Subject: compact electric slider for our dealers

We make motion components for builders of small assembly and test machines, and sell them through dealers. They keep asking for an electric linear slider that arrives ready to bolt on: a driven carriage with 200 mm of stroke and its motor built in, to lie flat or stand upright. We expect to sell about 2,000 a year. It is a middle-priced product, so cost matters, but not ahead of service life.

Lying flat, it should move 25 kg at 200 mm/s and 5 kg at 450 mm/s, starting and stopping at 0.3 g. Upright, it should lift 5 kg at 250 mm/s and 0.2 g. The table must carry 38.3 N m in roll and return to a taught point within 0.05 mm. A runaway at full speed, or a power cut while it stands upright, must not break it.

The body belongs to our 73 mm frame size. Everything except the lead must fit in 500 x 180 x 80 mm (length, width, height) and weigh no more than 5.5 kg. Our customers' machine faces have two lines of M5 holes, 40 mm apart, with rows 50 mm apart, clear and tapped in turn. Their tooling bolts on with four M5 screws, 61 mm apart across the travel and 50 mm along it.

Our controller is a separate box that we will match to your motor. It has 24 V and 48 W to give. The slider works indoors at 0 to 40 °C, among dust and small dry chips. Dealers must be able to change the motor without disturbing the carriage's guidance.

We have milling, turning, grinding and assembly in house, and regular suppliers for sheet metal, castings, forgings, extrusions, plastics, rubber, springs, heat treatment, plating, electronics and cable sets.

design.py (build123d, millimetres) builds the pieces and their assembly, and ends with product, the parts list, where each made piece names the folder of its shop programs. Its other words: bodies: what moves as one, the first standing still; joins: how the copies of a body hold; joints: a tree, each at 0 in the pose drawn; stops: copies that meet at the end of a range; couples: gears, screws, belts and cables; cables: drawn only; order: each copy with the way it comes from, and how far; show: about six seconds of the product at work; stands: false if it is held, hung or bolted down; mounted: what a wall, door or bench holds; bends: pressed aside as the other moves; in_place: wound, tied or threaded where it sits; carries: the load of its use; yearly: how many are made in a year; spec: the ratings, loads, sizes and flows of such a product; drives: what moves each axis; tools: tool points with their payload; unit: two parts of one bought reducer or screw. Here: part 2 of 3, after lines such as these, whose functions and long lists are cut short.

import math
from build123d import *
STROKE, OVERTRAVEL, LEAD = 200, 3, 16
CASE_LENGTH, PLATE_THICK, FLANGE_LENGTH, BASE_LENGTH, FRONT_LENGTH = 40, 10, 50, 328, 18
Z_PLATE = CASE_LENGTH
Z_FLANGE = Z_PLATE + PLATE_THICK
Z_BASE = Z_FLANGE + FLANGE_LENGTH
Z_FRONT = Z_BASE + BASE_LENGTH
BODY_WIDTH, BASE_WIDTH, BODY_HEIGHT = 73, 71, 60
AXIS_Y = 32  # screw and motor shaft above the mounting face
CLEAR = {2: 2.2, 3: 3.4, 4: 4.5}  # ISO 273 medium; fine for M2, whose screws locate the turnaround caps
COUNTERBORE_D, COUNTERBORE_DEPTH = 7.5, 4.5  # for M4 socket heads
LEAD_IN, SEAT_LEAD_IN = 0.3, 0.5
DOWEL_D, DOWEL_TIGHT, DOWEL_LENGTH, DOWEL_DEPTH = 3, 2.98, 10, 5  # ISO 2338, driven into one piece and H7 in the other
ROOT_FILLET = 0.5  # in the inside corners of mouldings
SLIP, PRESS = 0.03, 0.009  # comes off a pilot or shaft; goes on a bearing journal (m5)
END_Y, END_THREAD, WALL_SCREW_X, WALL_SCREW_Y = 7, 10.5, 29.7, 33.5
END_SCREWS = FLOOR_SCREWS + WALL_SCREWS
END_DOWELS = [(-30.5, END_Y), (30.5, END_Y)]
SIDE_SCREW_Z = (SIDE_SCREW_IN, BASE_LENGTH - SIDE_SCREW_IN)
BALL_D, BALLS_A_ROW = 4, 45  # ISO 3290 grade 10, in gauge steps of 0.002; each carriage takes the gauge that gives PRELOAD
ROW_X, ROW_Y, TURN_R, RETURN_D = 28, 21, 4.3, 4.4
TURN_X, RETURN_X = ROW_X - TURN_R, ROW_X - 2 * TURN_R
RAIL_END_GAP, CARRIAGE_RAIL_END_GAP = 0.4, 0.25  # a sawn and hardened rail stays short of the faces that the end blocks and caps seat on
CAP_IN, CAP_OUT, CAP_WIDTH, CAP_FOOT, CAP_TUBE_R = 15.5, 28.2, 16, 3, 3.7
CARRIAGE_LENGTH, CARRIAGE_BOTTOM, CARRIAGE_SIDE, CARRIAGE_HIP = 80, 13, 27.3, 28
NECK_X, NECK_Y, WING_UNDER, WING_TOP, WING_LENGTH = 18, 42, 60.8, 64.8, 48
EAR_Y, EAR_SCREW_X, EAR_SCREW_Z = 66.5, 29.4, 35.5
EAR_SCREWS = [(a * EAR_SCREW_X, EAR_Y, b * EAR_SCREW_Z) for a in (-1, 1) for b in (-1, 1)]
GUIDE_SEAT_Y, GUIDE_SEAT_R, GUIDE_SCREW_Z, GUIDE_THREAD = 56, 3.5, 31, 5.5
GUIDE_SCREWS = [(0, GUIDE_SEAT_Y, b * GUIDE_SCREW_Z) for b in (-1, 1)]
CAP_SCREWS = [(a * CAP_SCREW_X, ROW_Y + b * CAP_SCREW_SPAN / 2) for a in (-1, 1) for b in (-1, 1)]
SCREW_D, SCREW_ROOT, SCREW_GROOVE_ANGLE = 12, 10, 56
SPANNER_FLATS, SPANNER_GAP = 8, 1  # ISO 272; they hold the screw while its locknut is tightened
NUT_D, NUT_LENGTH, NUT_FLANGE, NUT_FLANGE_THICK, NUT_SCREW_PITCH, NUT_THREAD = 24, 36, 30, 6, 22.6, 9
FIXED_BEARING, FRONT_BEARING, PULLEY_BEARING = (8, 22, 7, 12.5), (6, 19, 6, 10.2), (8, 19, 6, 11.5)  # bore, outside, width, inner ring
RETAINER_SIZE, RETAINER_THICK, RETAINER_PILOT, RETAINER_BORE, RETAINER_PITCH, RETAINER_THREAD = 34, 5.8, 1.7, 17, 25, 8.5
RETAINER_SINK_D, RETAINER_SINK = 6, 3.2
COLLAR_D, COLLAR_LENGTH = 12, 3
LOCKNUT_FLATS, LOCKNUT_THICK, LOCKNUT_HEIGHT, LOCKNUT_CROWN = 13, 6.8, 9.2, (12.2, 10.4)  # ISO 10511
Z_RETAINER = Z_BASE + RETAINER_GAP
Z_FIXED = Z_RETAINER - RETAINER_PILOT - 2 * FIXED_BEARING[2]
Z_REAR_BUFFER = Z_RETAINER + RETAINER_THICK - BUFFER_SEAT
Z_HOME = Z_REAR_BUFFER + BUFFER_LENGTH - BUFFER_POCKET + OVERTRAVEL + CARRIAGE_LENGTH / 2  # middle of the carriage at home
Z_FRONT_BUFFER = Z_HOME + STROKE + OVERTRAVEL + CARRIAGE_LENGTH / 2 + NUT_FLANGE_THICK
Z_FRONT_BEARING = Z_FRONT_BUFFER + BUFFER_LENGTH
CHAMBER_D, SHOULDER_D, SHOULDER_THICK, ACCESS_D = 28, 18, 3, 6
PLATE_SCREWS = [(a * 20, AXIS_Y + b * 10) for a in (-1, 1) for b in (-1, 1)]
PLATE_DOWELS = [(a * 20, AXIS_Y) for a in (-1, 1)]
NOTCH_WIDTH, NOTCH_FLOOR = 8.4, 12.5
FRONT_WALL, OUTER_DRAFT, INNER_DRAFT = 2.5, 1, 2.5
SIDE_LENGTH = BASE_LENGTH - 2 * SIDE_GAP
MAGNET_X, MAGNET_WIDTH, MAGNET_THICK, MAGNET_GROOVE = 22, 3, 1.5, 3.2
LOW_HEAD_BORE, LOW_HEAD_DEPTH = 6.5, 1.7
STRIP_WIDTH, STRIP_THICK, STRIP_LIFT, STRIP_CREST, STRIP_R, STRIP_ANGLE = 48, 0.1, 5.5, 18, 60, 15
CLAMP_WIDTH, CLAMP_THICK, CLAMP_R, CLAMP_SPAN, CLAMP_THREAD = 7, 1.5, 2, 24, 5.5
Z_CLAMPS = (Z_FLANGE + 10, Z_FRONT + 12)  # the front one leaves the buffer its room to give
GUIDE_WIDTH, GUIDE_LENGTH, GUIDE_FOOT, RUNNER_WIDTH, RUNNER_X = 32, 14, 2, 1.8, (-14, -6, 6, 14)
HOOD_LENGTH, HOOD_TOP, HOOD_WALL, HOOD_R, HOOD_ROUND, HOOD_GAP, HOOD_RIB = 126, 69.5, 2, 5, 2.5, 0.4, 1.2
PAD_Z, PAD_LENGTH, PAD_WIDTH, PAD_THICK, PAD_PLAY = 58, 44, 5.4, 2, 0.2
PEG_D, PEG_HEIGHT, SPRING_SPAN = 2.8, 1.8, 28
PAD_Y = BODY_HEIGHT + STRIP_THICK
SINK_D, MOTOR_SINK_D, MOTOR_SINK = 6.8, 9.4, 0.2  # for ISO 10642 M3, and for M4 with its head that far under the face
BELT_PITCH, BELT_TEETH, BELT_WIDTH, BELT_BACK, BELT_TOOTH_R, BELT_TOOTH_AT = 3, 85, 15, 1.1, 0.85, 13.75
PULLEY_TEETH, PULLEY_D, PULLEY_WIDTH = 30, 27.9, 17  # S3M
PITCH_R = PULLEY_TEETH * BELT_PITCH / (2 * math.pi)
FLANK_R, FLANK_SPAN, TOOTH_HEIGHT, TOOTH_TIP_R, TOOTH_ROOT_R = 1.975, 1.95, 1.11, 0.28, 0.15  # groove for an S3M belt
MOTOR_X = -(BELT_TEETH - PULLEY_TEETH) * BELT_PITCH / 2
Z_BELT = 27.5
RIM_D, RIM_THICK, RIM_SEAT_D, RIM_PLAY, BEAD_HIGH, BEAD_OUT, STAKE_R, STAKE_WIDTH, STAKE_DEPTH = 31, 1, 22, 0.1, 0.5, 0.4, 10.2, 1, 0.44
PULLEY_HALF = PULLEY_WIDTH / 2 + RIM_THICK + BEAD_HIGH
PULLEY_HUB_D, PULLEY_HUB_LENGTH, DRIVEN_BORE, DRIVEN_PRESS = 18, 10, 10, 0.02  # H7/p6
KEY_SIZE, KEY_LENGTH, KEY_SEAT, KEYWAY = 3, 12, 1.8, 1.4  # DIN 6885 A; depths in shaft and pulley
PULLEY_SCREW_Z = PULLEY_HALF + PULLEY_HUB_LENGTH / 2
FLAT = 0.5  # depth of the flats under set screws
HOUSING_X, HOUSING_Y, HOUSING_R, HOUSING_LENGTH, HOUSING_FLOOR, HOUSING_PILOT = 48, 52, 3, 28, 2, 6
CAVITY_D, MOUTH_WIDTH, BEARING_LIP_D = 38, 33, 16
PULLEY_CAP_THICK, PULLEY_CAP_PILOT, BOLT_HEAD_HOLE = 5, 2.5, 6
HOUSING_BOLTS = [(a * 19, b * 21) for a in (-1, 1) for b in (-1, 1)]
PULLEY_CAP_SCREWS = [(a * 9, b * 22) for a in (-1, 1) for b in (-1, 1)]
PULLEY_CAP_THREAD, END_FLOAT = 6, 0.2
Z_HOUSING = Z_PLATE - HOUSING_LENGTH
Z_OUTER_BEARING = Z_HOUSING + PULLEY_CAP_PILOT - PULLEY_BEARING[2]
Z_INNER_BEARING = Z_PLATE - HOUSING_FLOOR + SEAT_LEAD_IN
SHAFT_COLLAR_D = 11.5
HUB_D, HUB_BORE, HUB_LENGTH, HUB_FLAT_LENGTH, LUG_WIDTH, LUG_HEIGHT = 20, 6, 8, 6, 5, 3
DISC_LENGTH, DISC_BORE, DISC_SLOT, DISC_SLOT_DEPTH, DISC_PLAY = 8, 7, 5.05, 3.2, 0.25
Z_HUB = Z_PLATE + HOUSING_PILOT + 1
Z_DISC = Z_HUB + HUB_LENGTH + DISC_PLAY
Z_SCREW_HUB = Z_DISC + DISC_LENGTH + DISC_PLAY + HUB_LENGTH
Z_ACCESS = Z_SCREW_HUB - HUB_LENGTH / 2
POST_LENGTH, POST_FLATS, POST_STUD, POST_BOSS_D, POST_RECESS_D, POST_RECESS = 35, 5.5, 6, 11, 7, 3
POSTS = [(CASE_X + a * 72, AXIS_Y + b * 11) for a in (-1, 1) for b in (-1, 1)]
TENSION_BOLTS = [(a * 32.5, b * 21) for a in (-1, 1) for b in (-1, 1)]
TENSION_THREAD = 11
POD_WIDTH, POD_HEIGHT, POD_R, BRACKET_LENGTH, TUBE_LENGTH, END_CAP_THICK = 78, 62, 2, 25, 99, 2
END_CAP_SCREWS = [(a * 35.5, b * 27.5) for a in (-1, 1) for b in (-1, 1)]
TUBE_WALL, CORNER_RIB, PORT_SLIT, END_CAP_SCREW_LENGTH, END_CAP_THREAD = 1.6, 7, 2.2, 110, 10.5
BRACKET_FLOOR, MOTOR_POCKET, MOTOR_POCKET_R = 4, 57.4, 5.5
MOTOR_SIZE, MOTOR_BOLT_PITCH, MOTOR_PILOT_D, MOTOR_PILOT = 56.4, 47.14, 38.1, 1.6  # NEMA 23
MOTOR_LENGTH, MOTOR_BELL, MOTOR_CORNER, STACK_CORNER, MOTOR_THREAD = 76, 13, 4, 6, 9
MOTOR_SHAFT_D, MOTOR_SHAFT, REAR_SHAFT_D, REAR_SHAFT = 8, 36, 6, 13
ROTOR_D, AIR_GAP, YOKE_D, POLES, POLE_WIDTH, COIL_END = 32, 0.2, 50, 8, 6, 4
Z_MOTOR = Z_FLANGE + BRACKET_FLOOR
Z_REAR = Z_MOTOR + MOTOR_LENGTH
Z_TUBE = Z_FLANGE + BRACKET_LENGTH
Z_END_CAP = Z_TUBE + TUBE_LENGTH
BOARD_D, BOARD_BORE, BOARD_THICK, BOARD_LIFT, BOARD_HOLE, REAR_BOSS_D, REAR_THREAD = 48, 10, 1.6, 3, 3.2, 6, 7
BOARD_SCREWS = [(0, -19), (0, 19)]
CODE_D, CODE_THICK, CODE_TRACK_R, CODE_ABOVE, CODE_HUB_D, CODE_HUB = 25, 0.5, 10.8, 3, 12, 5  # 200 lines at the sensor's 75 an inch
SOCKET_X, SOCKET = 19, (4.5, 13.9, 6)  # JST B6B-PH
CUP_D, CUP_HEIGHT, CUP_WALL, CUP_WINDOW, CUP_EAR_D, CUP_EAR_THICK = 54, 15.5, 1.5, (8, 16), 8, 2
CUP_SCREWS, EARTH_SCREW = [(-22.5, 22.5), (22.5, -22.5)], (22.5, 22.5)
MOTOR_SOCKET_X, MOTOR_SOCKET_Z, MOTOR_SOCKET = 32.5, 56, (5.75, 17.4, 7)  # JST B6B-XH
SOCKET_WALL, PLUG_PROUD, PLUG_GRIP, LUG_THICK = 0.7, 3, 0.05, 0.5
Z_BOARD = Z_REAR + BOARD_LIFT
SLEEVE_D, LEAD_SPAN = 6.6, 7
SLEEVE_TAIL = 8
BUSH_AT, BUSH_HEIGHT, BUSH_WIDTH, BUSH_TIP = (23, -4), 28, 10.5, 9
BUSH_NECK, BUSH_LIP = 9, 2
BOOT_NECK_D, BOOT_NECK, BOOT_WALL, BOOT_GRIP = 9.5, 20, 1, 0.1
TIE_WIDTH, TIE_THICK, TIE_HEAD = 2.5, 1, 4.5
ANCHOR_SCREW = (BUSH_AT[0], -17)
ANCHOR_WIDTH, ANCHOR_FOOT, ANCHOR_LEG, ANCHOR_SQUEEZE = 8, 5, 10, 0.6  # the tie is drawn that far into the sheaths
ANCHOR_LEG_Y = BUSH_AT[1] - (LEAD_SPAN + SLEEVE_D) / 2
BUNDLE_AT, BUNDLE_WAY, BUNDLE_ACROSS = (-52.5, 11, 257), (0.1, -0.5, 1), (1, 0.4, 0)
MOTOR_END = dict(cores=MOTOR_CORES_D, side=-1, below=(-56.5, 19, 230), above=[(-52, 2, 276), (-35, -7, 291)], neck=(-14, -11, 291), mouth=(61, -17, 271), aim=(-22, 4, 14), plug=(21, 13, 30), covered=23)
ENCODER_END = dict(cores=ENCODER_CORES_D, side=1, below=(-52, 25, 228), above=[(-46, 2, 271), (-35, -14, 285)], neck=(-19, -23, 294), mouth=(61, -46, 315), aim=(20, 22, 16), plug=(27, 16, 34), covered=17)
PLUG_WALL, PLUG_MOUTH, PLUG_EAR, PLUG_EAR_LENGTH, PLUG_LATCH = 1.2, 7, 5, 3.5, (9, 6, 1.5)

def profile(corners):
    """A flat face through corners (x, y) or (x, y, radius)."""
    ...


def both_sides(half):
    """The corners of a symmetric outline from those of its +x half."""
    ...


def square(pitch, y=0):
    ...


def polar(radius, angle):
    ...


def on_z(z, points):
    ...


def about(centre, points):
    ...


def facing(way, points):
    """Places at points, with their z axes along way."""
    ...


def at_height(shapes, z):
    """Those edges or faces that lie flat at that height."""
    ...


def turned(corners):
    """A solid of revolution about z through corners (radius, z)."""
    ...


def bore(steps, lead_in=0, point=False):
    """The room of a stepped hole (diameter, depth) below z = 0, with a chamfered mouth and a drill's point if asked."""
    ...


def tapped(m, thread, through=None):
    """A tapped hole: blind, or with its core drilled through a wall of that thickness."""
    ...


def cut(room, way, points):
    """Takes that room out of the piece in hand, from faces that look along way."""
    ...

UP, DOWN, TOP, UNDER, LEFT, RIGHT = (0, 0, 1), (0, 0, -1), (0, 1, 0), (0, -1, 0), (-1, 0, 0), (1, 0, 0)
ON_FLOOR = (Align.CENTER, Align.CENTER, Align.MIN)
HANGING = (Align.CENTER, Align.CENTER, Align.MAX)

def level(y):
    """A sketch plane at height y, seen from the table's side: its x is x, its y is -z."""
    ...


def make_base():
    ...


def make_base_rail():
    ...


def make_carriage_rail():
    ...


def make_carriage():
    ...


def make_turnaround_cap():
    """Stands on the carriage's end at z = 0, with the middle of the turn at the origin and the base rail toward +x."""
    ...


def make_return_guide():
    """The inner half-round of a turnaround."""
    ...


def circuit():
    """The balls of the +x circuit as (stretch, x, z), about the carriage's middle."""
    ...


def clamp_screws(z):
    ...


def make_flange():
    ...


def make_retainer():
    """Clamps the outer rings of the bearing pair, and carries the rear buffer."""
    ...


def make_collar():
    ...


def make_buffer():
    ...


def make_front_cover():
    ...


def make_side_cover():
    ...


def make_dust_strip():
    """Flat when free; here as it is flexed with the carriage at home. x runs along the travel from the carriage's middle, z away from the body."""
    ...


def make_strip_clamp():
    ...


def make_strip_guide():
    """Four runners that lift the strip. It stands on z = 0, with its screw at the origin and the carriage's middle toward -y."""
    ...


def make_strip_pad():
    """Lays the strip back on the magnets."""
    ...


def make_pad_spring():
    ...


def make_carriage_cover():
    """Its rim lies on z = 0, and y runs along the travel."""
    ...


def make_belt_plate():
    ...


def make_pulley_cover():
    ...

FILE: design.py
def make_pulley_housing():
    """The cap's face is z = 0; the belt leaves toward -x."""
    depth, length = HOUSING_LENGTH - HOUSING_FLOOR, HOUSING_LENGTH + HOUSING_PILOT
    with BuildPart() as housing:
        with BuildSketch():
            RectangleRounded(HOUSING_X, HOUSING_Y, HOUSING_R)
        extrude(amount=HOUSING_LENGTH)
        with Locations((0, 0, HOUSING_LENGTH)):
            Cylinder((CHAMBER_D - SLIP) / 2, HOUSING_PILOT, align=ON_FLOOR)
        chamfer(housing.edges().group_by(Axis.Z)[-1], SEAT_LEAD_IN)
        cut(bore([(CAVITY_D, depth)], SEAT_LEAD_IN), DOWN, [(0, 0, 0)])
        Box(HOUSING_X, MOUTH_WIDTH, depth, align=(Align.MAX, Align.CENTER, Align.MIN), mode=Mode.SUBTRACT)
        cut(bore([(PULLEY_BEARING[1], PULLEY_BEARING[2] + SEAT_LEAD_IN), (BEARING_LIP_D, length - depth)], SEAT_LEAD_IN), DOWN, [(0, 0, depth)])
        cut(bore([(CLEAR[3], HOUSING_LENGTH)]), DOWN, on_z(0, HOUSING_BOLTS))
        cut(tapped(3, PULLEY_CAP_THREAD), DOWN, on_z(0, PULLEY_CAP_SCREWS))
    return housing.part


def make_pulley_cap():
    """Its face on the housing is z = 0."""
    with BuildPart() as cap:
        with BuildSketch():
            RectangleRounded(HOUSING_X, HOUSING_Y, HOUSING_R)
        extrude(amount=-PULLEY_CAP_THICK)
        Cylinder((CAVITY_D - SLIP) / 2, PULLEY_CAP_PILOT, align=ON_FLOOR)
        chamfer(cap.edges().group_by(Axis.Z)[-1], SEAT_LEAD_IN)
        cut(bore([(PULLEY_BEARING[1], PULLEY_BEARING[2] + END_FLOAT), (BEARING_LIP_D, PULLEY_CAP_PILOT + PULLEY_CAP_THICK)], SEAT_LEAD_IN), UP, [(0, 0, PULLEY_CAP_PILOT)])
        cut(bore([(CLEAR[3], PULLEY_CAP_THICK)]), UP, on_z(0, PULLEY_CAP_SCREWS))
        # It passes over the heads of the housing's bolts, so that the housing stays fast while the belt is changed
        cut(bore([(BOLT_HEAD_HOLE, PULLEY_CAP_THICK)]), UP, on_z(0, HOUSING_BOLTS))
    return cap.part


def pulley_shaft_steps():
    """Diameter, start and end of each step, from the middle of the belt."""
    ends = [Z_OUTER_BEARING, Z_OUTER_BEARING + PULLEY_BEARING[2], Z_BELT + PULLEY_HALF, Z_INNER_BEARING, Z_HUB, Z_HUB + HUB_LENGTH - 0.5]
    sizes = [PULLEY_BEARING[0] + PRESS, DRIVEN_BORE + DRIVEN_PRESS, SHAFT_COLLAR_D, PULLEY_BEARING[0] + PRESS, HUB_BORE - SLIP]
    return [(d, a - Z_BELT, b - Z_BELT) for d, a, b in zip(sizes, ends, ends[1:])]


KEY_PLANE = Plane((DRIVEN_BORE / 2 - KEY_SEAT, 0, 0), x_dir=UP, z_dir=RIGHT)


def make_pulley_shaft():
    steps = pulley_shaft_steps()
    with BuildPart() as shaft:
        for d, start, end in steps:
            with Locations((0, 0, start)):
                Cylinder(d / 2, end - start, align=ON_FLOOR)
        rims = [(d / 2, start) for d, start, _ in steps[:2]] + [(d / 2, end) for d, _, end in steps[-2:]]
        chamfer([e for e in shaft.edges().filter_by(GeomType.CIRCLE) if any(abs(e.radius - r) + abs(e.arc_center.Z - z) < 0.01 for r, z in rims)], LEAD_IN)
        # The pulley's key, and the flat for the coupling's set screw
        with BuildSketch(KEY_PLANE):
            SlotOverall(KEY_LENGTH, KEY_SIZE)
        extrude(amount=KEY_SIZE, mode=Mode.SUBTRACT)
        with Locations((HUB_BORE / 2 - FLAT, 0, Z_HUB + HUB_LENGTH / 2 - Z_BELT)):
            Box(2 * FLAT, HUB_BORE, HUB_FLAT_LENGTH, align=(Align.MIN, Align.CENTER, Align.CENTER), mode=Mode.SUBTRACT)
    return shaft.part


def pulley_section():
    """Each flank of a groove is an arc about a point of the pitch line, and the tips are rounded for the roots of the belt's teeth."""
    with BuildSketch() as groove:
        with Locations((PITCH_R, FLANK_SPAN / 2)):
            Circle(FLANK_R)
        with Locations((PITCH_R, -FLANK_SPAN / 2)):
            Circle(FLANK_R, mode=Mode.INTERSECT)
        split(bisect_by=Plane.YZ.offset(PULLEY_D / 2 - TOOTH_HEIGHT))
        fillet(groove.vertices().group_by(Axis.X)[0], TOOTH_ROOT_R)
    with BuildSketch() as sketch:
        Circle(PULLEY_D / 2)
        with PolarLocations(0, PULLEY_TEETH):
            add(groove.sketch, mode=Mode.SUBTRACT)
        fillet(sketch.vertices().group_by(lambda corner: round(math.hypot(corner.X, corner.Y), 3))[-1], TOOTH_TIP_R)
    return sketch.sketch


def pulley(bore_d, hub, staked):
    """30 teeth between the seats of two rims, which beads staked from its faces hold on; the belt's middle is z = 0."""
    seat, top = RIM_SEAT_D / 2, PULLEY_HALF + hub
    with BuildPart() as part:
        extrude(pulley_section(), PULLEY_WIDTH / 2, both=True)
        Cylinder(seat, 2 * PULLEY_HALF)
        if hub:
            Cylinder(PULLEY_HUB_D / 2, top, align=ON_FLOOR)
            chamfer(part.edges().group_by(Axis.Z)[-1], LEAD_IN)
        cut(bore([(bore_d, top + PULLEY_HALF)], LEAD_IN), UP, [(0, 0, top)])
        cut(bore([(bore_d, 1)], LEAD_IN), DOWN, [(0, 0, -PULLEY_HALF)])
        for s in (-1, 1) if staked else ():
            face, under = s * PULLEY_HALF, s * (PULLEY_HALF - BEAD_HIGH)
            add(turned([(seat, under), (seat + BEAD_OUT, under), (seat + BEAD_OUT, face), (seat, face)]))
            add(turned([(STAKE_R - STAKE_WIDTH / 2, face), (STAKE_R, face - s * STAKE_DEPTH), (STAKE_R + STAKE_WIDTH / 2, face)]), mode=Mode.SUBTRACT)
    return part.part


def make_driven_pulley(staked=True):
    """Pressed on its shaft, over a key."""
    with BuildPart() as part:
        add(pulley(DRIVEN_BORE, 0, staked))
        Box(DRIVEN_BORE / 2 + KEYWAY, KEY_SIZE, 2 * PULLEY_HALF, align=(Align.MIN, Align.CENTER, Align.CENTER), mode=Mode.SUBTRACT)
    return part.part


PULLEY_SCREW_WAYS = (RIGHT, TOP)


def make_motor_pulley(staked=True):
    """Two set screws in its hub bear on the motor shaft's flats."""
    with BuildPart() as part:
        add(pulley(MOTOR_SHAFT_D, PULLEY_HUB_LENGTH, staked))
        for x, y, _ in PULLEY_SCREW_WAYS:
            cut(bore([(4, PULLEY_HUB_D / 2)]), (x, y, 0), [(x * PULLEY_HUB_D / 2, y * PULLEY_HUB_D / 2, PULLEY_SCREW_Z)])
    return part.part


def make_pulley_rim():
    with BuildPart() as rim:
        with BuildSketch():
            Circle(RIM_D / 2)
            Circle((RIM_SEAT_D + RIM_PLAY) / 2, mode=Mode.SUBTRACT)
        extrude(amount=RIM_THICK)
    return rim.part


def make_coupling_hub():
    """Its lug runs along y, its set screw along x."""
    with BuildPart() as hub:
        Cylinder(HUB_D / 2, HUB_LENGTH + LUG_HEIGHT, align=ON_FLOOR)
        Hole(HUB_BORE / 2)
        chamfer(hub.edges().filter_by(GeomType.CIRCLE), LEAD_IN)
        with Locations(*[(s * (LUG_WIDTH + HUB_D) / 2, 0, HUB_LENGTH) for s in (-1, 1)]):
            Box(HUB_D, HUB_D, LUG_HEIGHT, align=ON_FLOOR, mode=Mode.SUBTRACT)
        cut(bore([(4, HUB_D / 2)]), RIGHT, [(HUB_D / 2, 0, HUB_LENGTH / 2)])
    return hub.part


def make_coupling_disc():
    """Oldham slider: a slot along x below, one along y above."""
    with BuildPart() as disc:
        Cylinder(HUB_D / 2, DISC_LENGTH, align=ON_FLOOR)
        Hole(DISC_BORE / 2)
        Box(HUB_D, DISC_SLOT, DISC_SLOT_DEPTH, align=ON_FLOOR, mode=Mode.SUBTRACT)
        with Locations((0, 0, DISC_LENGTH)):
            Box(DISC_SLOT, HUB_D, DISC_SLOT_DEPTH, align=HANGING, mode=Mode.SUBTRACT)
    return disc.part


# ---------------------------------------------------------------- motor unit, about the motor's axis
def make_motor_bracket():
    with BuildPart() as bracket:
        with BuildSketch():
            RectangleRounded(POD_WIDTH, POD_HEIGHT, POD_R)
        extrude(amount=BRACKET_LENGTH)
        with BuildSketch(Plane.XY.offset(BRACKET_FLOOR)):
            RectangleRounded(MOTOR_POCKET, MOTOR_POCKET, MOTOR_POCKET_R)
        extrude(amount=BRACKET_LENGTH, mode=Mode.SUBTRACT)
        # NEMA 23 face: pilot and four screws
        cut(bore([(MOTOR_PILOT_D, BRACKET_FLOOR)], SEAT_LEAD_IN), UP, [(0, 0, BRACKET_FLOOR)])
        cut(bore([(CLEAR[4], BRACKET_FLOOR)], (MOTOR_SINK_D - CLEAR[4]) / 2), DOWN, on_z(0, square(MOTOR_BOLT_PITCH)))
        cut(tapped(4, TENSION_THREAD), DOWN, on_z(0, TENSION_BOLTS))
        cut(tapped(3, END_CAP_THREAD), UP, on_z(BRACKET_LENGTH, END_CAP_SCREWS))
    return bracket.part


def motor_cover_section():
    """A tube with an open port for a through screw in each corner."""
    x, y, rib_x, rib_y = POD_WIDTH / 2 - TUBE_WALL, POD_HEIGHT / 2 - TUBE_WALL, POD_WIDTH / 2 - CORNER_RIB, POD_HEIGHT / 2 - CORNER_RIB
    corner = [(x, rib_y, 1.5), (rib_x, rib_y, 3), (rib_x, y, 1.5)]
    with BuildSketch() as sketch:
        RectangleRounded(POD_WIDTH, POD_HEIGHT, POD_R)
        add(profile(both_sides([(a, -b, r) for a, b, r in reversed(corner)] + corner)), mode=Mode.SUBTRACT)
        for at in END_CAP_SCREWS:
            inward = math.degrees(math.atan2(-math.copysign(1, at[1]), -math.copysign(1, at[0])))
            with Locations(Pos(*at) * Rot(0, 0, inward)):
                Circle(CLEAR[3] / 2, mode=Mode.SUBTRACT)
                Rectangle(CORNER_RIB, PORT_SLIT, align=(Align.MIN, Align.CENTER), mode=Mode.SUBTRACT)
    return sketch.sketch


def make_motor_cover():
    with BuildPart() as cover:
        extrude(motor_cover_section(), TUBE_LENGTH)
    return cover.part


def make_motor_cap():
    with BuildPart() as cap:
        with BuildSketch():
            RectangleRounded(POD_WIDTH, POD_HEIGHT, POD_R)
            with Locations(*END_CAP_SCREWS, ANCHOR_SCREW):
                Circle(CLEAR[3] / 2, mode=Mode.SUBTRACT)
            with Locations(BUSH_AT):
                SlotCenterToCenter(LEAD_SPAN, BUSH_NECK, rotation=90, mode=Mode.SUBTRACT)
        extrude(amount=END_CAP_THICK)
    return cap.part


def make_encoder_board():
    with BuildPart() as board:
        with BuildSketch():
            Circle(BOARD_D / 2)
            Circle(BOARD_BORE / 2, mode=Mode.SUBTRACT)
            with Locations(*BOARD_SCREWS):
                Circle(BOARD_HOLE / 2, mode=Mode.SUBTRACT)
        extrude(amount=BOARD_THICK)
    return board.part


def encoder_cover_room():
    with BuildPart() as room:
        with BuildSketch():
            Circle(CUP_D / 2 - CUP_WALL)
        extrude(amount=CUP_HEIGHT - CUP_WALL, taper=OUTER_DRAFT)
        fillet(room.edges().group_by(Axis.Z)[-1], CUP_WALL / 2)
    return room.part


def make_encoder_cover():
    (x0, y0), (x1, y1) = CUP_SCREWS
    with BuildPart() as cover:
        with BuildSketch():
            Circle(CUP_D / 2)
        extrude(amount=CUP_HEIGHT, taper=OUTER_DRAFT)
        fillet(cover.edges().group_by(Axis.Z)[-1], CUP_WALL * 1.5)
        with BuildSketch():
            SlotCenterToCenter(math.hypot(x1 - x0, y1 - y0), CUP_EAR_D, rotation=math.degrees(math.atan2(y1 - y0, x1 - x0)))
            with Locations(*CUP_SCREWS):
                Circle(CLEAR[3] / 2, mode=Mode.SUBTRACT)
        extrude(amount=CUP_EAR_THICK)
        fillet(at_height(cover.edges(), CUP_EAR_THICK).filter_by(GeomType.CIRCLE).sort_by(SortBy.RADIUS)[-2:], 2 * ROOT_FILLET)
        add(encoder_cover_room(), mode=Mode.SUBTRACT)
        with BuildSketch(Plane.XY.offset(CUP_HEIGHT - CUP_WALL)):
            with Locations((SOCKET_X, 0)):
                RectangleRounded(*CUP_WINDOW, 1)
        extrude(amount=CUP_WALL, taper=-INNER_DRAFT, mode=Mode.SUBTRACT)
    return cover.part


# ---------------------------------------------------------------- bought units
def make_ball_screw():
    """Rolled, two starts, with machined ends; z as in the product."""
    radius, half, rise = SCREW_D / 2, SCREW_GROOVE_ANGLE / 2, LEAD / 2
    start, shoulder, tip = Z_SCREW_HUB - HUB_LENGTH + 0.5, Z_FIXED + 2 * FIXED_BEARING[2], Z_FRONT_BEARING + FRONT_BEARING[2] + 1
    end, journal, front = (HUB_BORE - SLIP) / 2, FIXED_BEARING[0] / 2, (FRONT_BEARING[0] - SLIP) / 2
    count, neck, root = int((Z_FRONT_BEARING - shoulder) // rise), Z_FRONT_BEARING - SPANNER_GAP, SCREW_ROOT / 2 - FLAT
    last = shoulder + count * rise
    with BuildSketch() as section:
        with BuildLine():
            for a in (0, 180):
                ThreePointArc(polar(radius, a - half), polar(SCREW_ROOT / 2, a), polar(radius, a + half))
                ThreePointArc(polar(radius, a + half), polar(radius, a + 90), polar(radius, a + 180 - half))
        make_face()
    half_turn = Solid.extrude_linear_with_rotation(section.face(), (0, 0, 0), (0, 0, rise), 180)
    bottom, *flanks, top = half_turn.faces().sort_by(Axis.Z)
    skin = [Pos(0, 0, shoulder + k * rise) * flank for k in range(count) for flank in flanks]
    with BuildPart() as front_end:
        add(turned([(0, last), (root, last), (root, neck), (front, neck), (front, tip - SEAT_LEAD_IN), (front - SEAT_LEAD_IN, tip), (0, tip)]))
        Box(SPANNER_FLATS, SCREW_D, tip, align=ON_FLOOR, mode=Mode.INTERSECT)
    with BuildPart() as screw:
        add(turned([(0, start), (end - LEAD_IN, start), (end, start + LEAD_IN), (end, Z_SCREW_HUB), (journal - SEAT_LEAD_IN, Z_SCREW_HUB),
                    (journal, Z_SCREW_HUB + SEAT_LEAD_IN), (journal, shoulder), (0, shoulder)]))
        with Locations((HUB_BORE / 2 - FLAT, 0, Z_ACCESS)):
            Box(2 * FLAT, HUB_BORE, HUB_FLAT_LENGTH, align=(Align.MIN, Align.CENTER, Align.CENTER), mode=Mode.SUBTRACT)
        add(Solid(Shell([Pos(0, 0, shoulder) * bottom, *skin, Pos(0, 0, shoulder + (count - 1) * rise) * top])), clean=False)
        add(front_end.part, clean=False)
    return screw.part


def make_ball_nut():
    """Its flange bears on z = 0."""
    with BuildPart() as nut:
        with BuildSketch():
            RectangleRounded(NUT_FLANGE, NUT_FLANGE, HOUSING_R)
            with Locations(*square(NUT_SCREW_PITCH)):
                Circle(CLEAR[4] / 2, mode=Mode.SUBTRACT)
        extrude(amount=-NUT_FLANGE_THICK)
        Cylinder((NUT_D - SLIP) / 2, NUT_LENGTH, align=ON_FLOOR)
        chamfer(nut.edges().group_by(Axis.Z)[-1], SEAT_LEAD_IN)
        Hole((SCREW_D + 0.1) / 2)
    return nut.part


def ring(inside, outside, width):
    with BuildPart() as part:
        Cylinder(outside / 2, width, align=ON_FLOOR)
        Hole(inside / 2)
    return part.part


def inner_ring(size):
    return ring(size[0], size[3], size[2])


def outer_ring(size):
    """With its balls and shields, which lie back from the faces."""
    _, outside, width, inner = size
    r, lip, back = inner / 2 + SLIP, outside / 2 - 2, LEAD_IN
    return turned([(r, back), (lip, back), (lip, 0), (outside / 2, 0), (outside / 2, width), (lip, width), (lip, width - back), (r, width - back)])


def make_belt():
    """Round the driven pulley at the origin and the motor pulley at MOTOR_X."""
    land, span = PULLEY_D / 2, -MOTOR_X
    wrap, teeth = math.pi * PITCH_R, []
    for k in range(BELT_TEETH):
        back, s = divmod((k + 0.5) * BELT_PITCH, wrap + span)
        way, angle = -1 if back else 1, min(s, wrap) / PITCH_R
        teeth.append((MOTOR_X / 2 + way * (span / 2 + BELT_TOOTH_AT * math.sin(angle) - max(s - wrap, 0)), way * BELT_TOOTH_AT * math.cos(angle)))
    with BuildPart() as belt:
        with BuildSketch():
            with Locations((MOTOR_X / 2, 0)):
                SlotCenterToCenter(span, 2 * (land + BELT_BACK))
                SlotCenterToCenter(span, 2 * land, mode=Mode.SUBTRACT)
            with Locations(*teeth):
                Circle(BELT_TOOTH_R)
        extrude(amount=BELT_WIDTH / 2, both=True)
    return belt.part


def motor_outline(corner):
    half = MOTOR_SIZE / 2
    return profile(both_sides([(half - corner, -half), (half, corner - half), (half, half - corner), (half - corner, half)]))


def winding_section():
    """The slots between the stator's eight poles."""
    with BuildSketch() as sketch:
        Circle(YOKE_D / 2)
        Circle(ROTOR_D / 2 + 2, mode=Mode.SUBTRACT)
        with PolarLocations(YOKE_D / 2, POLES):
            Rectangle(YOKE_D / 2, POLE_WIDTH, mode=Mode.SUBTRACT)
    return sketch.sketch


def make_motor_winding():
    stack = MOTOR_LENGTH - 2 * MOTOR_BELL
    with BuildPart() as winding:
        with Locations((0, 0, MOTOR_BELL - COIL_END), (0, 0, MOTOR_BELL + stack)):
            add(ring(ROTOR_D + 4, YOKE_D, COIL_END))
        with BuildSketch(Plane.XY.offset(MOTOR_BELL)):
            add(winding_section())
        extrude(amount=stack)
    return winding.part


def make_motor_stator():
    """End bells and stack; the front face is z = 0, and the shaft leaves toward -z."""
    stack = MOTOR_LENGTH - 2 * MOTOR_BELL
    with BuildPart() as motor:
        for z, length, corner in ((0, MOTOR_BELL, MOTOR_CORNER), (MOTOR_BELL, stack, STACK_CORNER), (MOTOR_BELL + stack, MOTOR_BELL, MOTOR_CORNER)):
            with BuildSketch(Plane.XY.offset(z)):
                add(motor_outline(corner))
            extrude(amount=length)
        Cylinder((MOTOR_PILOT_D - SLIP) / 2, MOTOR_PILOT, align=HANGING)
        with Locations(*on_z(MOTOR_LENGTH, BOARD_SCREWS)):
            Cylinder(REAR_BOSS_D / 2, BOARD_LIFT, align=ON_FLOOR)
        Hole(MOTOR_SHAFT_D / 2)
        with Locations((0, 0, MOTOR_BELL - COIL_END), (0, 0, MOTOR_BELL + stack)):
            Cylinder(YOKE_D / 2, COIL_END, align=ON_FLOOR, mode=Mode.SUBTRACT)
        with BuildSketch(Plane.XY.offset(MOTOR_BELL)):
            add(winding_section())
            Circle(ROTOR_D / 2 + AIR_GAP)
        extrude(amount=stack, mode=Mode.SUBTRACT)
        cut(bore([(4, MOTOR_THREAD)]), DOWN, on_z(0, square(MOTOR_BOLT_PITCH)))
        cut(bore([(3, REAR_THREAD)]), UP, rear_threads())
        with Locations((MOTOR_SIZE / 2, BUSH_AT[1] - LEAD_SPAN / 2, MOTOR_SOCKET_Z)):
            Box(MOTOR_SOCKET_X - MOTOR_SIZE / 2 - MOTOR_SOCKET[0] / 2, *MOTOR_SOCKET[1:], align=(Align.MIN, Align.CENTER, Align.MIN))
        with Locations((MOTOR_SOCKET_X, BUSH_AT[1] - LEAD_SPAN / 2, MOTOR_SOCKET_Z)):
            add(socket(MOTOR_SOCKET))
    return motor.part


def rear_threads():
    return on_z(MOTOR_LENGTH + BOARD_LIFT, BOARD_SCREWS) + on_z(MOTOR_LENGTH, CUP_SCREWS + [EARTH_SCREW])


def make_motor_rotor():
    """Two pole cups with the magnet between them, on a shaft with flats at both ends."""
    stack, shaft, rear = MOTOR_LENGTH - 2 * MOTOR_BELL, (MOTOR_SHAFT_D - SLIP) / 2, (REAR_SHAFT_D - SLIP) / 2
    first, last, middle, cup = MOTOR_BELL - COIL_END, MOTOR_LENGTH - MOTOR_BELL + COIL_END, MOTOR_LENGTH / 2, ROTOR_D / 2
    with BuildPart() as rotor:
        add(turned([(0, -MOTOR_SHAFT), (shaft - SEAT_LEAD_IN, -MOTOR_SHAFT), (shaft, SEAT_LEAD_IN - MOTOR_SHAFT), (shaft, first + SLIP), (shaft + 2, first + SLIP), (shaft + 2, MOTOR_BELL),
                    (cup, MOTOR_BELL), (cup, middle - 1.5), (cup - 2, middle - 1.5), (cup - 2, middle + 1.5), (cup, middle + 1.5), (cup, MOTOR_BELL + stack),
                    (shaft + 2, MOTOR_BELL + stack), (shaft + 2, last - SLIP), (shaft, last - SLIP), (shaft, MOTOR_LENGTH + BOARD_LIFT + BOARD_THICK + CODE_ABOVE),
                    (rear, MOTOR_LENGTH + BOARD_LIFT + BOARD_THICK + CODE_ABOVE), (rear, MOTOR_LENGTH + REAR_SHAFT), (0, MOTOR_LENGTH + REAR_SHAFT)]))
        with Locations((0, 0, -MOTOR_SHAFT)):
            with PolarLocations(MOTOR_SHAFT_D / 2, 2, angular_range=180):
                Box(2 * FLAT, MOTOR_SHAFT_D, MOTOR_SHAFT * 0.75, align=ON_FLOOR, mode=Mode.SUBTRACT)
        with Locations((REAR_SHAFT_D / 2, 0, MOTOR_LENGTH + REAR_SHAFT)):
            Box(2 * FLAT, REAR_SHAFT_D, CODE_HUB, align=HANGING, mode=Mode.SUBTRACT)
    return rotor.part


def make_code_disc():
    with BuildPart() as disc:
        Cylinder(CODE_D / 2, CODE_THICK, align=ON_FLOOR)
        Cylinder(CODE_HUB_D / 2, CODE_THICK + CODE_HUB, align=ON_FLOOR)
        Hole(REAR_SHAFT_D / 2)
        cut(bore([(3, CODE_HUB_D / 2)]), RIGHT, [(CODE_HUB_D / 2, 0, CODE_THICK + CODE_HUB / 2)])
    return disc.part


def socket(size):
    """A shrouded header with a key slot."""
    x, y, z = size
    with BuildPart() as part:
        Box(x, y, z, align=ON_FLOOR)
        with Locations((0, 0, 2 * SOCKET_WALL)):
            Box(x - 2 * SOCKET_WALL, y - 2 * SOCKET_WALL, z, align=ON_FLOOR, mode=Mode.SUBTRACT)
            Box(x, y / 3, z, align=(Align.MIN, Align.CENTER, Align.MIN), mode=Mode.SUBTRACT)
    return part.part


def inner_plug(size):
    """The keyed plug of that header, about the header's origin."""
    x, y, z = size
    with BuildPart() as part:
        with Locations((0, 0, 2 * SOCKET_WALL)):
            Box(x - 2 * SOCKET_WALL + PLUG_GRIP, y - 2 * SOCKET_WALL + PLUG_GRIP, z - 2 * SOCKET_WALL, align=ON_FLOOR)
            Box(x / 2, y / 3, z - 2 * SOCKET_WALL, align=(Align.MIN, Align.CENTER, Align.MIN))
        with Locations((0, 0, z)):
            Box(x, y, PLUG_PROUD, align=ON_FLOOR)
    return part.part


def make_earth_lug():
    with BuildPart() as lug:
        with BuildSketch():
            Circle(3)
            Rectangle(6.5, 3, align=(Align.MIN, Align.CENTER))
            Circle(BOARD_HOLE / 2, mode=Mode.SUBTRACT)
        extrude(amount=LUG_THICK)
        with Locations((5.5, 0, 0)):
            Cylinder(1.5, 6, align=ON_FLOOR)
    return lug.part


def make_lead_bush():
    """Stands on the cap at z = 0, with its groove in the cap's hole."""
    with BuildPart() as bush:
        for z, width in ((0, BUSH_WIDTH), (BUSH_HEIGHT, BUSH_TIP)):
            with BuildSketch(Plane.XY.offset(z)):
                SlotCenterToCenter(LEAD_SPAN, width, rotation=90)
        loft()
        fillet(bush.edges().group_by(Axis.Z)[-1], 1)
        for z, width, height in ((0, BUSH_NECK, END_CAP_THICK), (-END_CAP_THICK, BUSH_NECK + 1.4, BUSH_LIP)):
            with BuildSketch(Plane.XY.offset(z)):
                SlotCenterToCenter(LEAD_SPAN, width, rotation=90)
            extrude(amount=-height)
        with BuildSketch():
            with GridLocations(0, LEAD_SPAN, 1, 2):
                Circle((SLEEVE_D - BOOT_GRIP) / 2)
        extrude(amount=BUSH_HEIGHT, both=True, mode=Mode.SUBTRACT)
    return bush.part


def make_tie_anchor():
    """Hangs under the motor cap, about the motor's axis: a foot with an M3 insert, and a half-round leg that the lead is tied to."""
    x, y = ANCHOR_SCREW
    with BuildPart() as anchor:
        with BuildSketch(Plane.XY.offset(-ANCHOR_FOOT)):
            with Locations((x, ANCHOR_LEG_Y)):
                Circle((SLEEVE_D - ANCHOR_SQUEEZE) / 2)
        extrude(amount=ANCHOR_FOOT - ANCHOR_LEG)
        split(bisect_by=Plane((0, ANCHOR_LEG_Y, 0), z_dir=UNDER))
        with Locations((x, ANCHOR_LEG_Y, 0)):
            Box(ANCHOR_WIDTH, ANCHOR_LEG_Y - y + ANCHOR_WIDTH / 2, ANCHOR_FOOT, align=(Align.CENTER, Align.MAX, Align.MAX))
            # A step clears the bush's lip
            Box(ANCHOR_WIDTH, ANCHOR_FOOT / 2, ANCHOR_FOOT / 2, align=(Align.CENTER, Align.MAX, Align.MAX), mode=Mode.SUBTRACT)
        cut(bore([(3, ANCHOR_FOOT)]), UP, [(x, y, 0)])
    return anchor.part


def plug_plane(end):
    """At the plug's mouth: z along the plug, x across its width."""
    pitch, yaw, roll = end["aim"]
    way = Vector(1, 0, 0).rotate(Axis.Y, -pitch).rotate(Axis.Z, -yaw)
    across = Vector(0, 0, 1).rotate(Axis.Y, -pitch).rotate(Axis.Z, -yaw).rotate(Axis((0, 0, 0), way), roll)
    return Plane(end["mouth"], x_dir=across, z_dir=way)


def sleeve_path(end):
    """Up through the bush, past the tie, and into the neck of the boot."""
    foot = Vector(MOTOR_X + BUSH_AT[0], AXIS_Y + BUSH_AT[1] + end["side"] * LEAD_SPAN / 2, Z_END_CAP - BUSH_LIP - SLEEVE_TAIL)
    top, neck = foot + (0, 0, SLEEVE_TAIL + BUSH_LIP + END_CAP_THICK + BUSH_HEIGHT), Vector(end["neck"])
    tie, half = BUNDLE.from_local_coords((end["side"] * LEAD_SPAN / 2, 0, 0)), BUNDLE.z_dir * TIE_WIDTH
    with BuildLine() as path:
        Line(foot, top)
        Spline(top, end["below"], tie - half, tangents=(UP, BUNDLE.z_dir))
        Line(tie - half, tie + half)
        Spline(tie + half, *end["above"], neck, tangents=(BUNDLE.z_dir, RIGHT))
        Line(neck, neck + (BOOT_NECK, 0, 0))
    return path.wire()


def sleeve(end):
    """A cable's sheath, which lies tight on its cores."""
    path = sleeve_path(end)
    with BuildPart() as part:
        with BuildSketch(Plane(path @ 0)):
            Circle(SLEEVE_D / 2)
            Circle(end["cores"] / 2, mode=Mode.SUBTRACT)
        sweep(path=path)
    return part.part

def lead_plug(end, columns):
    """A shrouded two-row housing with a key, and a catch on each narrow side; its mouth is z = 0."""
    width, thick, length = end["plug"]
    with BuildPart() as plug:
        with BuildSketch():
            RectangleRounded(width, thick, 1)
        extrude(amount=-length)
        with BuildSketch():
            Rectangle(width - 2 * PLUG_WALL, thick - 2 * PLUG_WALL)
            with Locations((width / 4, thick / 2 - PLUG_WALL)):
                Rectangle(1.5, 2, mode=Mode.SUBTRACT)
        extrude(amount=-PLUG_MOUTH, mode=Mode.SUBTRACT)
        with Locations((0, 0, -PLUG_MOUTH)):
            with GridLocations((width - 5) / columns, thick / 3, columns, 2):
                Box(0.8, 0.8, PLUG_MOUTH - PLUG_EAR_LENGTH, align=ON_FLOOR)
        with GridLocations(width, 0, 2, 1):
            Box(2 * PLUG_WALL, thick / 3, length - end["covered"] - 2, align=HANGING)
    return plug.part


def make_encoder_plug():
    """Its wide walls are cut back between two ears, and ribs guard its catches."""
    width, thick, length = ENCODER_END["plug"]
    with BuildPart() as plug:
        add(lead_plug(ENCODER_END, 9))
        with BuildSketch(Plane.XZ):
            RectangleRounded(width - 2 * PLUG_EAR, 2 * PLUG_EAR_LENGTH, PLUG_EAR_LENGTH - 1)
        extrude(amount=thick, both=True, mode=Mode.SUBTRACT)
        with GridLocations(width, thick - 3 * PLUG_WALL, 2, 2):
            Box(2 * PLUG_WALL, PLUG_WALL, length - ENCODER_END["covered"] - 2, align=HANGING)
    return plug.part


def make_motor_plug():
    """A frame stands round the lock window in the wide wall that faces away from the body."""
    (width, thick, _), (across, along, high) = MOTOR_END["plug"], PLUG_LATCH
    with BuildPart() as plug:
        add(lead_plug(MOTOR_END, 3))
        with Locations((width / 2 - across / 2 - 1, thick / 2, -along / 2)):
            Box(across, high, along, align=(Align.CENTER, Align.MIN, Align.CENTER))
            Box(across - 2 * PLUG_WALL, 2 * high, along - 2 * PLUG_WALL, mode=Mode.SUBTRACT)
    return plug.part


def boot(end):
    """A soft hood from the sheath to the plug; its neck starts at the origin and runs along +x."""
    width, thick, length = end["plug"]
    back = plug_plane(end).offset(-length)
    back = Plane(back.origin - Vector(end["neck"]), back.x_dir, back.z_dir)
    neck = Plane((BOOT_NECK, 0, 0), x_dir=(0, back.x_dir.Y, back.x_dir.Z), z_dir=RIGHT)
    with BuildPart() as part:
        for wall, mode, d in ((BOOT_WALL, Mode.ADD, BOOT_NECK_D), (0, Mode.SUBTRACT, SLEEVE_D - BOOT_GRIP)):
            with BuildSketch(neck) as throat:
                with BuildLine():
                    for k in range(8):
                        CenterArc((0, 0), d / 2, 45 * k - 22.5, 45)
                make_face()
            extrude(amount=BOOT_NECK, dir=LEFT, mode=mode)
            with BuildSketch(back) as skirt:
                RectangleRounded(width + 2 * wall, thick + 2 * wall, 1 + wall)
            extrude(amount=end["covered"], mode=mode)
            loft([throat.sketch.face(), skirt.sketch.face()], mode=mode)
    return part.part


def cable_tie(span, inside):
    """Round one sheath, or two that lie span apart along x; its head is toward -y."""
    with BuildPart() as tie:
        with BuildSketch():
            for d, mode in ((inside + 2 * TIE_THICK, Mode.ADD), (inside, Mode.SUBTRACT)):
                SlotCenterToCenter(span, d, mode=mode) if span else Circle(d / 2, mode=mode)
        extrude(amount=TIE_WIDTH / 2, both=True)
        with Locations((0, -inside / 2 - TIE_THICK / 2, 0)):
            Box(TIE_HEAD, TIE_HEAD - TIE_THICK, TIE_HEAD, align=(Align.CENTER, Align.MAX, Align.CENTER))
    return tie.part


# ---------------------------------------------------------------- standard parts
def screw(m, length, head, key, drive_depth):
    """Shank, head (corners from the shank up) and hexagon socket."""
    tip = 0.12 * m
    with BuildPart() as part:
        add(turned([(0, -length), (m / 2 - tip, -length), (m / 2, tip - length), *head, (0, head[-1][1])]))
        with BuildSketch(Plane.XY.offset(head[-1][1])):
            RegularPolygon(key / 2, 6, major_radius=False)
        extrude(amount=-drive_depth, mode=Mode.SUBTRACT)
    return part.part


def cap_screw(m, length):
    r, key = {2: (1.9, 1.5), 3: (2.75, 2.5), 4: (3.5, 3)}[m]
    return screw(m, length, [(m / 2, 0), (r, 0), (r, 0.9 * m), (r - 0.1 * m, m)], key, 0.55 * m)


def low_head_screw(length):
    return screw(3, length, [(1.5, 0), (2.85, 0), (2.85, 0.25), (2.6, 0.66), (1.3, 1.65)], 2, 1)


def countersunk_screw(m, length):
    return screw(m, length, [(m / 2, -0.62 * m), (1.12 * m, 0)], {3: 2, 4: 2.5}[m], 0.44 * m)


def set_screw(m, length):
    return screw(m, length, [(m / 2, 0)], m / 2, length * 0.4)


def make_dowel():
    r = DOWEL_D / 2
    return turned([(0, 0), (r - LEAD_IN, 0), (r, LEAD_IN), (r, DOWEL_LENGTH - LEAD_IN), (r - LEAD_IN, DOWEL_LENGTH), (0, DOWEL_LENGTH)])


def make_pulley_key():
    with BuildPart() as key:
        with BuildSketch():
            SlotOverall(KEY_LENGTH, KEY_SIZE)
        extrude(amount=KEY_SIZE)
    return key.part


def make_locknut():
    """With a nylon insert in its crown; it bears on z = 0."""
    with BuildPart() as nut:
        with BuildSketch():
            RegularPolygon(LOCKNUT_FLATS / 2, 6, major_radius=False)
        extrude(amount=LOCKNUT_THICK)
        with Locations((0, 0, LOCKNUT_THICK)):
            Cone(LOCKNUT_CROWN[0] / 2, LOCKNUT_CROWN[1] / 2, LOCKNUT_HEIGHT - LOCKNUT_THICK, align=ON_FLOOR)
        Hole(FIXED_BEARING[0] / 2)
    return nut.part


def make_post():
    """Hexagon spacer; its stud points to -z."""
    with BuildPart() as post:
        with BuildSketch():
            RegularPolygon(POST_FLATS / 2, 6, major_radius=False)
        extrude(amount=POST_LENGTH)
        Cylinder(1.5, POST_STUD, align=HANGING)
        cut(bore([(3, POST_STUD)]), UP, [(0, 0, POST_LENGTH)])
    return post.part


# ---------------------------------------------------------------- places
def on_screw(z, angle=0, flipped=False):
    return Pos(0, AXIS_Y, z) * Rot(0, 0, angle) * Rot(180 * flipped, 0, 0)


def on_motor(z, x=0, y=0):
    return Pos(MOTOR_X + x, AXIS_Y + y, z)


def on_rotor(z):
    """A quarter turn on, where the belt's teeth put the motor pulley."""
    return on_motor(z) * Rot(0, 0, 90)


def on_flat(shaft_d, length):
    """Where a set screw stands that bears on a shaft's +x flat."""
    return Pos(shaft_d / 2 - FLAT + length, 0, 0) * Rot(0, 90, 0)


def lifted(points, dz=0, dy=0):
    return [(x, y + dy, z + dz) for x, y, z in points]


MOTOR_AXIS = (MOTOR_X, AXIS_Y)
CARRIAGE_ENDS = (Z_HOME - CARRIAGE_LENGTH / 2, Z_HOME + CARRIAGE_LENGTH / 2)
TURNS = [Plane((s * TURN_X, ROW_Y, z), x_dir=(s, 0, 0), z_dir=way).location for z, way in zip(CARRIAGE_ENDS, (DOWN, UP)) for s in (-1, 1)]
BALLS = [(stretch, s, (s * x, ROW_Y, Z_HOME + z)) for s in (-1, 1) for stretch, x, z in circuit()]
SIDES = [Pos(0, 0, Z_BASE + BASE_LENGTH / 2) * Rot(0, angle, 0) for angle in (180, 0)]
Z_CODE = Z_BOARD + BOARD_THICK + CODE_ABOVE
BUNDLE = Plane(BUNDLE_AT, x_dir=Vector(BUNDLE_ACROSS).project_to_plane(Plane((0, 0, 0), z_dir=BUNDLE_WAY)), z_dir=BUNDLE_WAY)
BOOT_TIES = [(ENCODER_END, 4), (ENCODER_END, 18), (MOTOR_END, 18)]

if __name__ == "__main__":
    base_rail, carriage_rail, turnaround_cap, return_guide = make_base_rail(), make_carriage_rail(), make_turnaround_cap(), make_return_guide()
    side_cover, strip_clamp, strip_guide, strip_pad, pad_spring = make_side_cover(), make_strip_clamp(), make_strip_guide(), make_strip_pad(), make_pad_spring()
    buffer, pulley_rim, coupling_hub, dowel, post = make_buffer(), make_pulley_rim(), make_coupling_hub(), make_dowel(), make_post()
    ball, magnet, washer = Sphere(BALL_D / 2), Box(MAGNET_WIDTH, MAGNET_THICK, SIDE_LENGTH), ring(4.3, 9, 0.8)
    m3x6, boot_tie, anchor_span = low_head_screw(6), cable_tie(0, BOOT_NECK_D), LEAD_SPAN + SLEEVE_D / 2
    assembly = Compound(children=[
        # Base and guide
        Pos(0, 0, Z_BASE) * make_base(),  # Base-1
        *[Pos(s * ROW_X, ROW_Y, Z_BASE + RAIL_END_GAP) * Rot(0, 0, 90 - 90 * s) * base_rail for s in (-1, 1)],  # Base rail
        Pos(0, 0, Z_HOME) * make_carriage(),  # Carriage-1
        *[Pos(s * ROW_X, ROW_Y, CARRIAGE_ENDS[0] + CARRIAGE_RAIL_END_GAP) * Rot(0, 0, 90 + 90 * s) * carriage_rail for s in (-1, 1)],  # Carriage rail
        *[place * turnaround_cap for place in TURNS],  # Turnaround cap
        *[place * return_guide for place in TURNS],  # Return guide
        *[place * cap_screw(2, 8) for z, way in zip(CARRIAGE_ENDS, (DOWN, UP)) for place in facing(way, on_z(z + way[2] * CAP_FOOT, CAP_SCREWS))],  # Turnaround screw
        *[Pos(at) * ball for _, _, at in BALLS],  # Guide ball
        # Ball screw
        on_screw(0, 90) * make_ball_screw(),  # Ball screw-1
        on_screw(CARRIAGE_ENDS[1], flipped=True) * make_ball_nut(),  # Ball nut-1
        *[Pos(at) * cap_screw(4, 14) for at in on_z(CARRIAGE_ENDS[1] + NUT_FLANGE_THICK, square(NUT_SCREW_PITCH, AXIS_Y))],  # Nut screw
        # Flange
        Pos(0, 0, Z_FLANGE) * make_flange(),  # Flange-1
        *[place * cap_screw(4, 55) for place in facing(DOWN, on_z(Z_FLANGE + COUNTERBORE_DEPTH, END_SCREWS))],  # Flange screw
        *[Pos(x, y, z - DOWEL_LENGTH / 2) * dowel for z, holes in ((Z_BASE, END_DOWELS), (Z_FLANGE, PLATE_DOWELS), (Z_FRONT, END_DOWELS)) for x, y in holes],  # Dowel
        *[on_screw(Z_FIXED + k * FIXED_BEARING[2]) * inner_ring(FIXED_BEARING) for k in (0, 1)],  # Fixed bearing inner
        *[on_screw(Z_FIXED + k * FIXED_BEARING[2]) * outer_ring(FIXED_BEARING) for k in (0, 1)],  # Fixed bearing outer
        on_screw(Z_RETAINER) * make_retainer(),  # Retainer-1
        *[Pos(at) * cap_screw(3, 10) for at in on_z(Z_RETAINER + RETAINER_THICK - RETAINER_SINK, square(RETAINER_PITCH, AXIS_Y))],  # Retainer screw
        on_screw(Z_FIXED - COLLAR_LENGTH) * make_collar(),  # Collar-1
        on_screw(Z_FIXED - COLLAR_LENGTH, flipped=True) * make_locknut(),  # Locknut-1
        *[on_screw(z) * buffer for z in (Z_REAR_BUFFER, Z_FRONT_BUFFER)],  # Buffer
        # Front end
        Pos(0, 0, Z_FRONT) * make_front_cover(),  # Front cover-1
        on_screw(Z_FRONT_BEARING) * inner_ring(FRONT_BEARING),  # Front bearing inner-1
        on_screw(Z_FRONT_BEARING) * outer_ring(FRONT_BEARING),  # Front bearing outer-1
        *[Pos(at) * cap_screw(4, 20) for at in on_z(Z_FRONT + NOTCH_FLOOR, END_SCREWS)],  # Front screw
        # Side covers, dust strip and carriage cover
        *[place * side_cover for place in SIDES],  # Side cover
        *[place * Pos(MAGNET_X, BODY_HEIGHT - MAGNET_THICK / 2, 0) * magnet for place in SIDES],  # Magnet strip
        *[place * m3x6 for s in (-1, 1) for place in facing((s, 0, 0), [(s * (BODY_WIDTH / 2 - LOW_HEAD_DEPTH), WALL_SCREW_Y, Z_BASE + z) for z in SIDE_SCREW_Z])],  # Side screw
        Plane((0, BODY_HEIGHT, Z_HOME), x_dir=UP, z_dir=TOP).location * make_dust_strip(),  # Dust strip-1
        *[Pos(0, 0, z) * level(PAD_Y).location * strip_clamp for z in Z_CLAMPS],  # Strip clamp
        *[place * m3x6 for z in Z_CLAMPS for place in facing(TOP, lifted(clamp_screws(z), dy=STRIP_THICK + CLAMP_THICK))],  # Clamp screw
        *[Pos(0, 0, Z_HOME + s * GUIDE_SCREW_Z) * level(GUIDE_SEAT_Y).location * Rot(0, 0, 90 + 90 * s) * strip_guide for s in (-1, 1)],  # Strip guide
        *[place * m3x6 for place in facing(TOP, lifted(GUIDE_SCREWS, Z_HOME, GUIDE_FOOT))],  # Guide screw
        *[Pos(0, 0, Z_HOME + s * PAD_Z) * level(PAD_Y).location * strip_pad for s in (-1, 1)],  # Strip pad
        *[Pos(a * SPRING_SPAN / 2, 0, Z_HOME + s * PAD_Z) * level(PAD_Y + PAD_THICK).location * pad_spring for s in (-1, 1) for a in (-1, 1)],  # Pad spring
        Pos(0, 0, Z_HOME) * level(WING_UNDER).location * make_carriage_cover(),  # Carriage cover-1
        *[place * countersunk_screw(3, 8) for place in facing(TOP, lifted(EAR_SCREWS, Z_HOME, HOOD_TOP - EAR_Y))],  # Carriage cover screw
        # Belt plate and pulley assembly
        Pos(0, 0, Z_PLATE) * make_belt_plate(),  # Belt plate-1
        *[place * cap_screw(4, 14) for place in facing(DOWN, on_z(Z_PLATE + COUNTERBORE_DEPTH, PLATE_SCREWS))],  # Plate screw
        on_screw(Z_HOUSING) * make_pulley_housing(),  # Pulley housing-1
        on_screw(Z_HOUSING) * make_pulley_cap(),  # Pulley cap-1
        *[place * cap_screw(3, 35) for place in facing(DOWN, on_z(Z_HOUSING, about((0, AXIS_Y), HOUSING_BOLTS)))],  # Housing bolt
        *[place * cap_screw(3, 10) for place in facing(DOWN, on_z(Z_HOUSING - PULLEY_CAP_THICK, about((0, AXIS_Y), PULLEY_CAP_SCREWS)))],  # Pulley cap screw
        *[on_screw(z) * inner_ring(PULLEY_BEARING) for z in (Z_INNER_BEARING, Z_OUTER_BEARING)],  # Pulley bearing inner
        *[on_screw(z) * outer_ring(PULLEY_BEARING) for z in (Z_INNER_BEARING, Z_OUTER_BEARING)],  # Pulley bearing outer
        on_screw(Z_BELT) * make_pulley_shaft(),  # Pulley shaft-1
        on_screw(Z_BELT) * KEY_PLANE.location * make_pulley_key(),  # Pulley key-1
        on_screw(Z_BELT) * make_driven_pulley(),  # Driven pulley-1
        on_rotor(Z_BELT) * make_motor_pulley(),  # Motor pulley-1
        *[place * Pos(0, 0, z) * pulley_rim for place in (on_screw(Z_BELT), on_motor(Z_BELT)) for z in (-PULLEY_WIDTH / 2 - RIM_THICK, PULLEY_WIDTH / 2)],  # Pulley rim
        on_screw(Z_BELT) * make_belt(),  # Belt-1
        on_screw(Z_HUB) * coupling_hub,  # Coupling hub-1
        on_screw(Z_DISC, 90) * make_coupling_disc(),  # Coupling disc-1
        on_screw(Z_SCREW_HUB, 90, flipped=True) * coupling_hub,  # Coupling hub-2
        on_screw(Z_HUB + HUB_LENGTH / 2) * on_flat(HUB_BORE, 5) * set_screw(4, 5),  # Set screw-1
        on_screw(Z_ACCESS, 90) * on_flat(HUB_BORE, 5) * set_screw(4, 5),  # Set screw-2
        *[on_rotor(Z_BELT + PULLEY_SCREW_Z) * Rot(0, 0, a) * on_flat(MOTOR_SHAFT_D, 5) * set_screw(4, 5) for a in (0, 90)],  # Set screw
        *[place * post for place in facing(DOWN, on_z(Z_PLATE, POSTS))],  # Cover post
        Location() * make_pulley_cover(),  # Pulley cover-1
        *[place * m3x6 for place in facing(DOWN, on_z(POST_RECESS, POSTS))],  # Pulley cover screw
        # Motor unit
        on_motor(Z_FLANGE) * make_motor_bracket(),  # Motor bracket-1
        *[Pos(at) * washer for at in on_z(Z_PLATE - 0.8, about(MOTOR_AXIS, TENSION_BOLTS))],  # Tension washer
        *[place * cap_screw(4, 20) for place in facing(DOWN, on_z(Z_PLATE - 0.8, about(MOTOR_AXIS, TENSION_BOLTS)))],  # Tension bolt
        on_motor(Z_MOTOR) * make_motor_stator(),  # Motor stator-1
        on_motor(Z_MOTOR) * make_motor_winding(),  # Motor winding-1
        on_rotor(Z_MOTOR) * make_motor_rotor(),  # Motor rotor-1
        *[place * countersunk_screw(4, 10) for place in facing(DOWN, on_z(Z_FLANGE + MOTOR_SINK, about(MOTOR_AXIS, square(MOTOR_BOLT_PITCH))))],  # Motor screw
        on_motor(Z_BOARD) * make_encoder_board(),  # Encoder board-1
        on_motor(Z_BOARD + BOARD_THICK, SOCKET_X) * socket(SOCKET),  # Encoder socket-1
        on_rotor(Z_CODE) * make_code_disc(),  # Code disc-1
        on_rotor(Z_CODE + CODE_THICK + CODE_HUB / 2) * on_flat(REAR_SHAFT_D, 3) * set_screw(3, 3),  # Disc screw-1
        on_motor(Z_REAR) * make_encoder_cover(),  # Encoder cover-1
        on_motor(Z_REAR, *EARTH_SCREW) * Rot(0, 0, -45) * make_earth_lug(),  # Earth lug-1
        *[on_motor(z, *at) * m3x6 for z, holes in ((Z_BOARD + BOARD_THICK, BOARD_SCREWS), (Z_REAR + CUP_EAR_THICK, CUP_SCREWS), (Z_REAR + LUG_THICK, [EARTH_SCREW])) for at in holes],  # Encoder screw
        on_motor(Z_TUBE) * make_motor_cover(),  # Motor cover-1
        on_motor(Z_END_CAP) * make_motor_cap(),  # Motor cap-1
        *[on_motor(Z_END_CAP + END_CAP_THICK, *at) * low_head_screw(END_CAP_SCREW_LENGTH) for at in END_CAP_SCREWS],  # Motor cap screw
        # Lead
        on_motor(Z_BOARD + BOARD_THICK, SOCKET_X) * inner_plug(SOCKET),  # Board plug-1
        on_motor(Z_MOTOR + MOTOR_SOCKET_Z, MOTOR_SOCKET_X, BUSH_AT[1] - LEAD_SPAN / 2) * inner_plug(MOTOR_SOCKET),  # Winding plug-1
        on_motor(Z_END_CAP + END_CAP_THICK, *BUSH_AT) * make_lead_bush(),  # Lead bush-1
        on_motor(Z_END_CAP) * make_tie_anchor(),  # Tie anchor-1
        on_motor(Z_END_CAP + END_CAP_THICK, *ANCHOR_SCREW) * m3x6,  # Anchor screw-1
        Location() * sleeve(ENCODER_END),  # Encoder sleeve-1
        Location() * sleeve(MOTOR_END),  # Motor sleeve-1
        plug_plane(ENCODER_END).location * make_encoder_plug(),  # Encoder plug-1
        plug_plane(MOTOR_END).location * make_motor_plug(),  # Motor plug-1
        Pos(ENCODER_END["neck"]) * boot(ENCODER_END),  # Encoder boot-1
        Pos(MOTOR_END["neck"]) * boot(MOTOR_END),  # Motor boot-1
        BUNDLE.location * Rot(0, 0, 180) * cable_tie(LEAD_SPAN, SLEEVE_D),  # Bundle tie-1
        on_motor(Z_END_CAP - ANCHOR_FOOT - TIE_WIDTH / 2, BUSH_AT[0], ANCHOR_LEG_Y + anchor_span / 2) * Rot(0, 0, 90) * cable_tie(anchor_span, SLEEVE_D - ANCHOR_SQUEEZE),  # Anchor tie-1
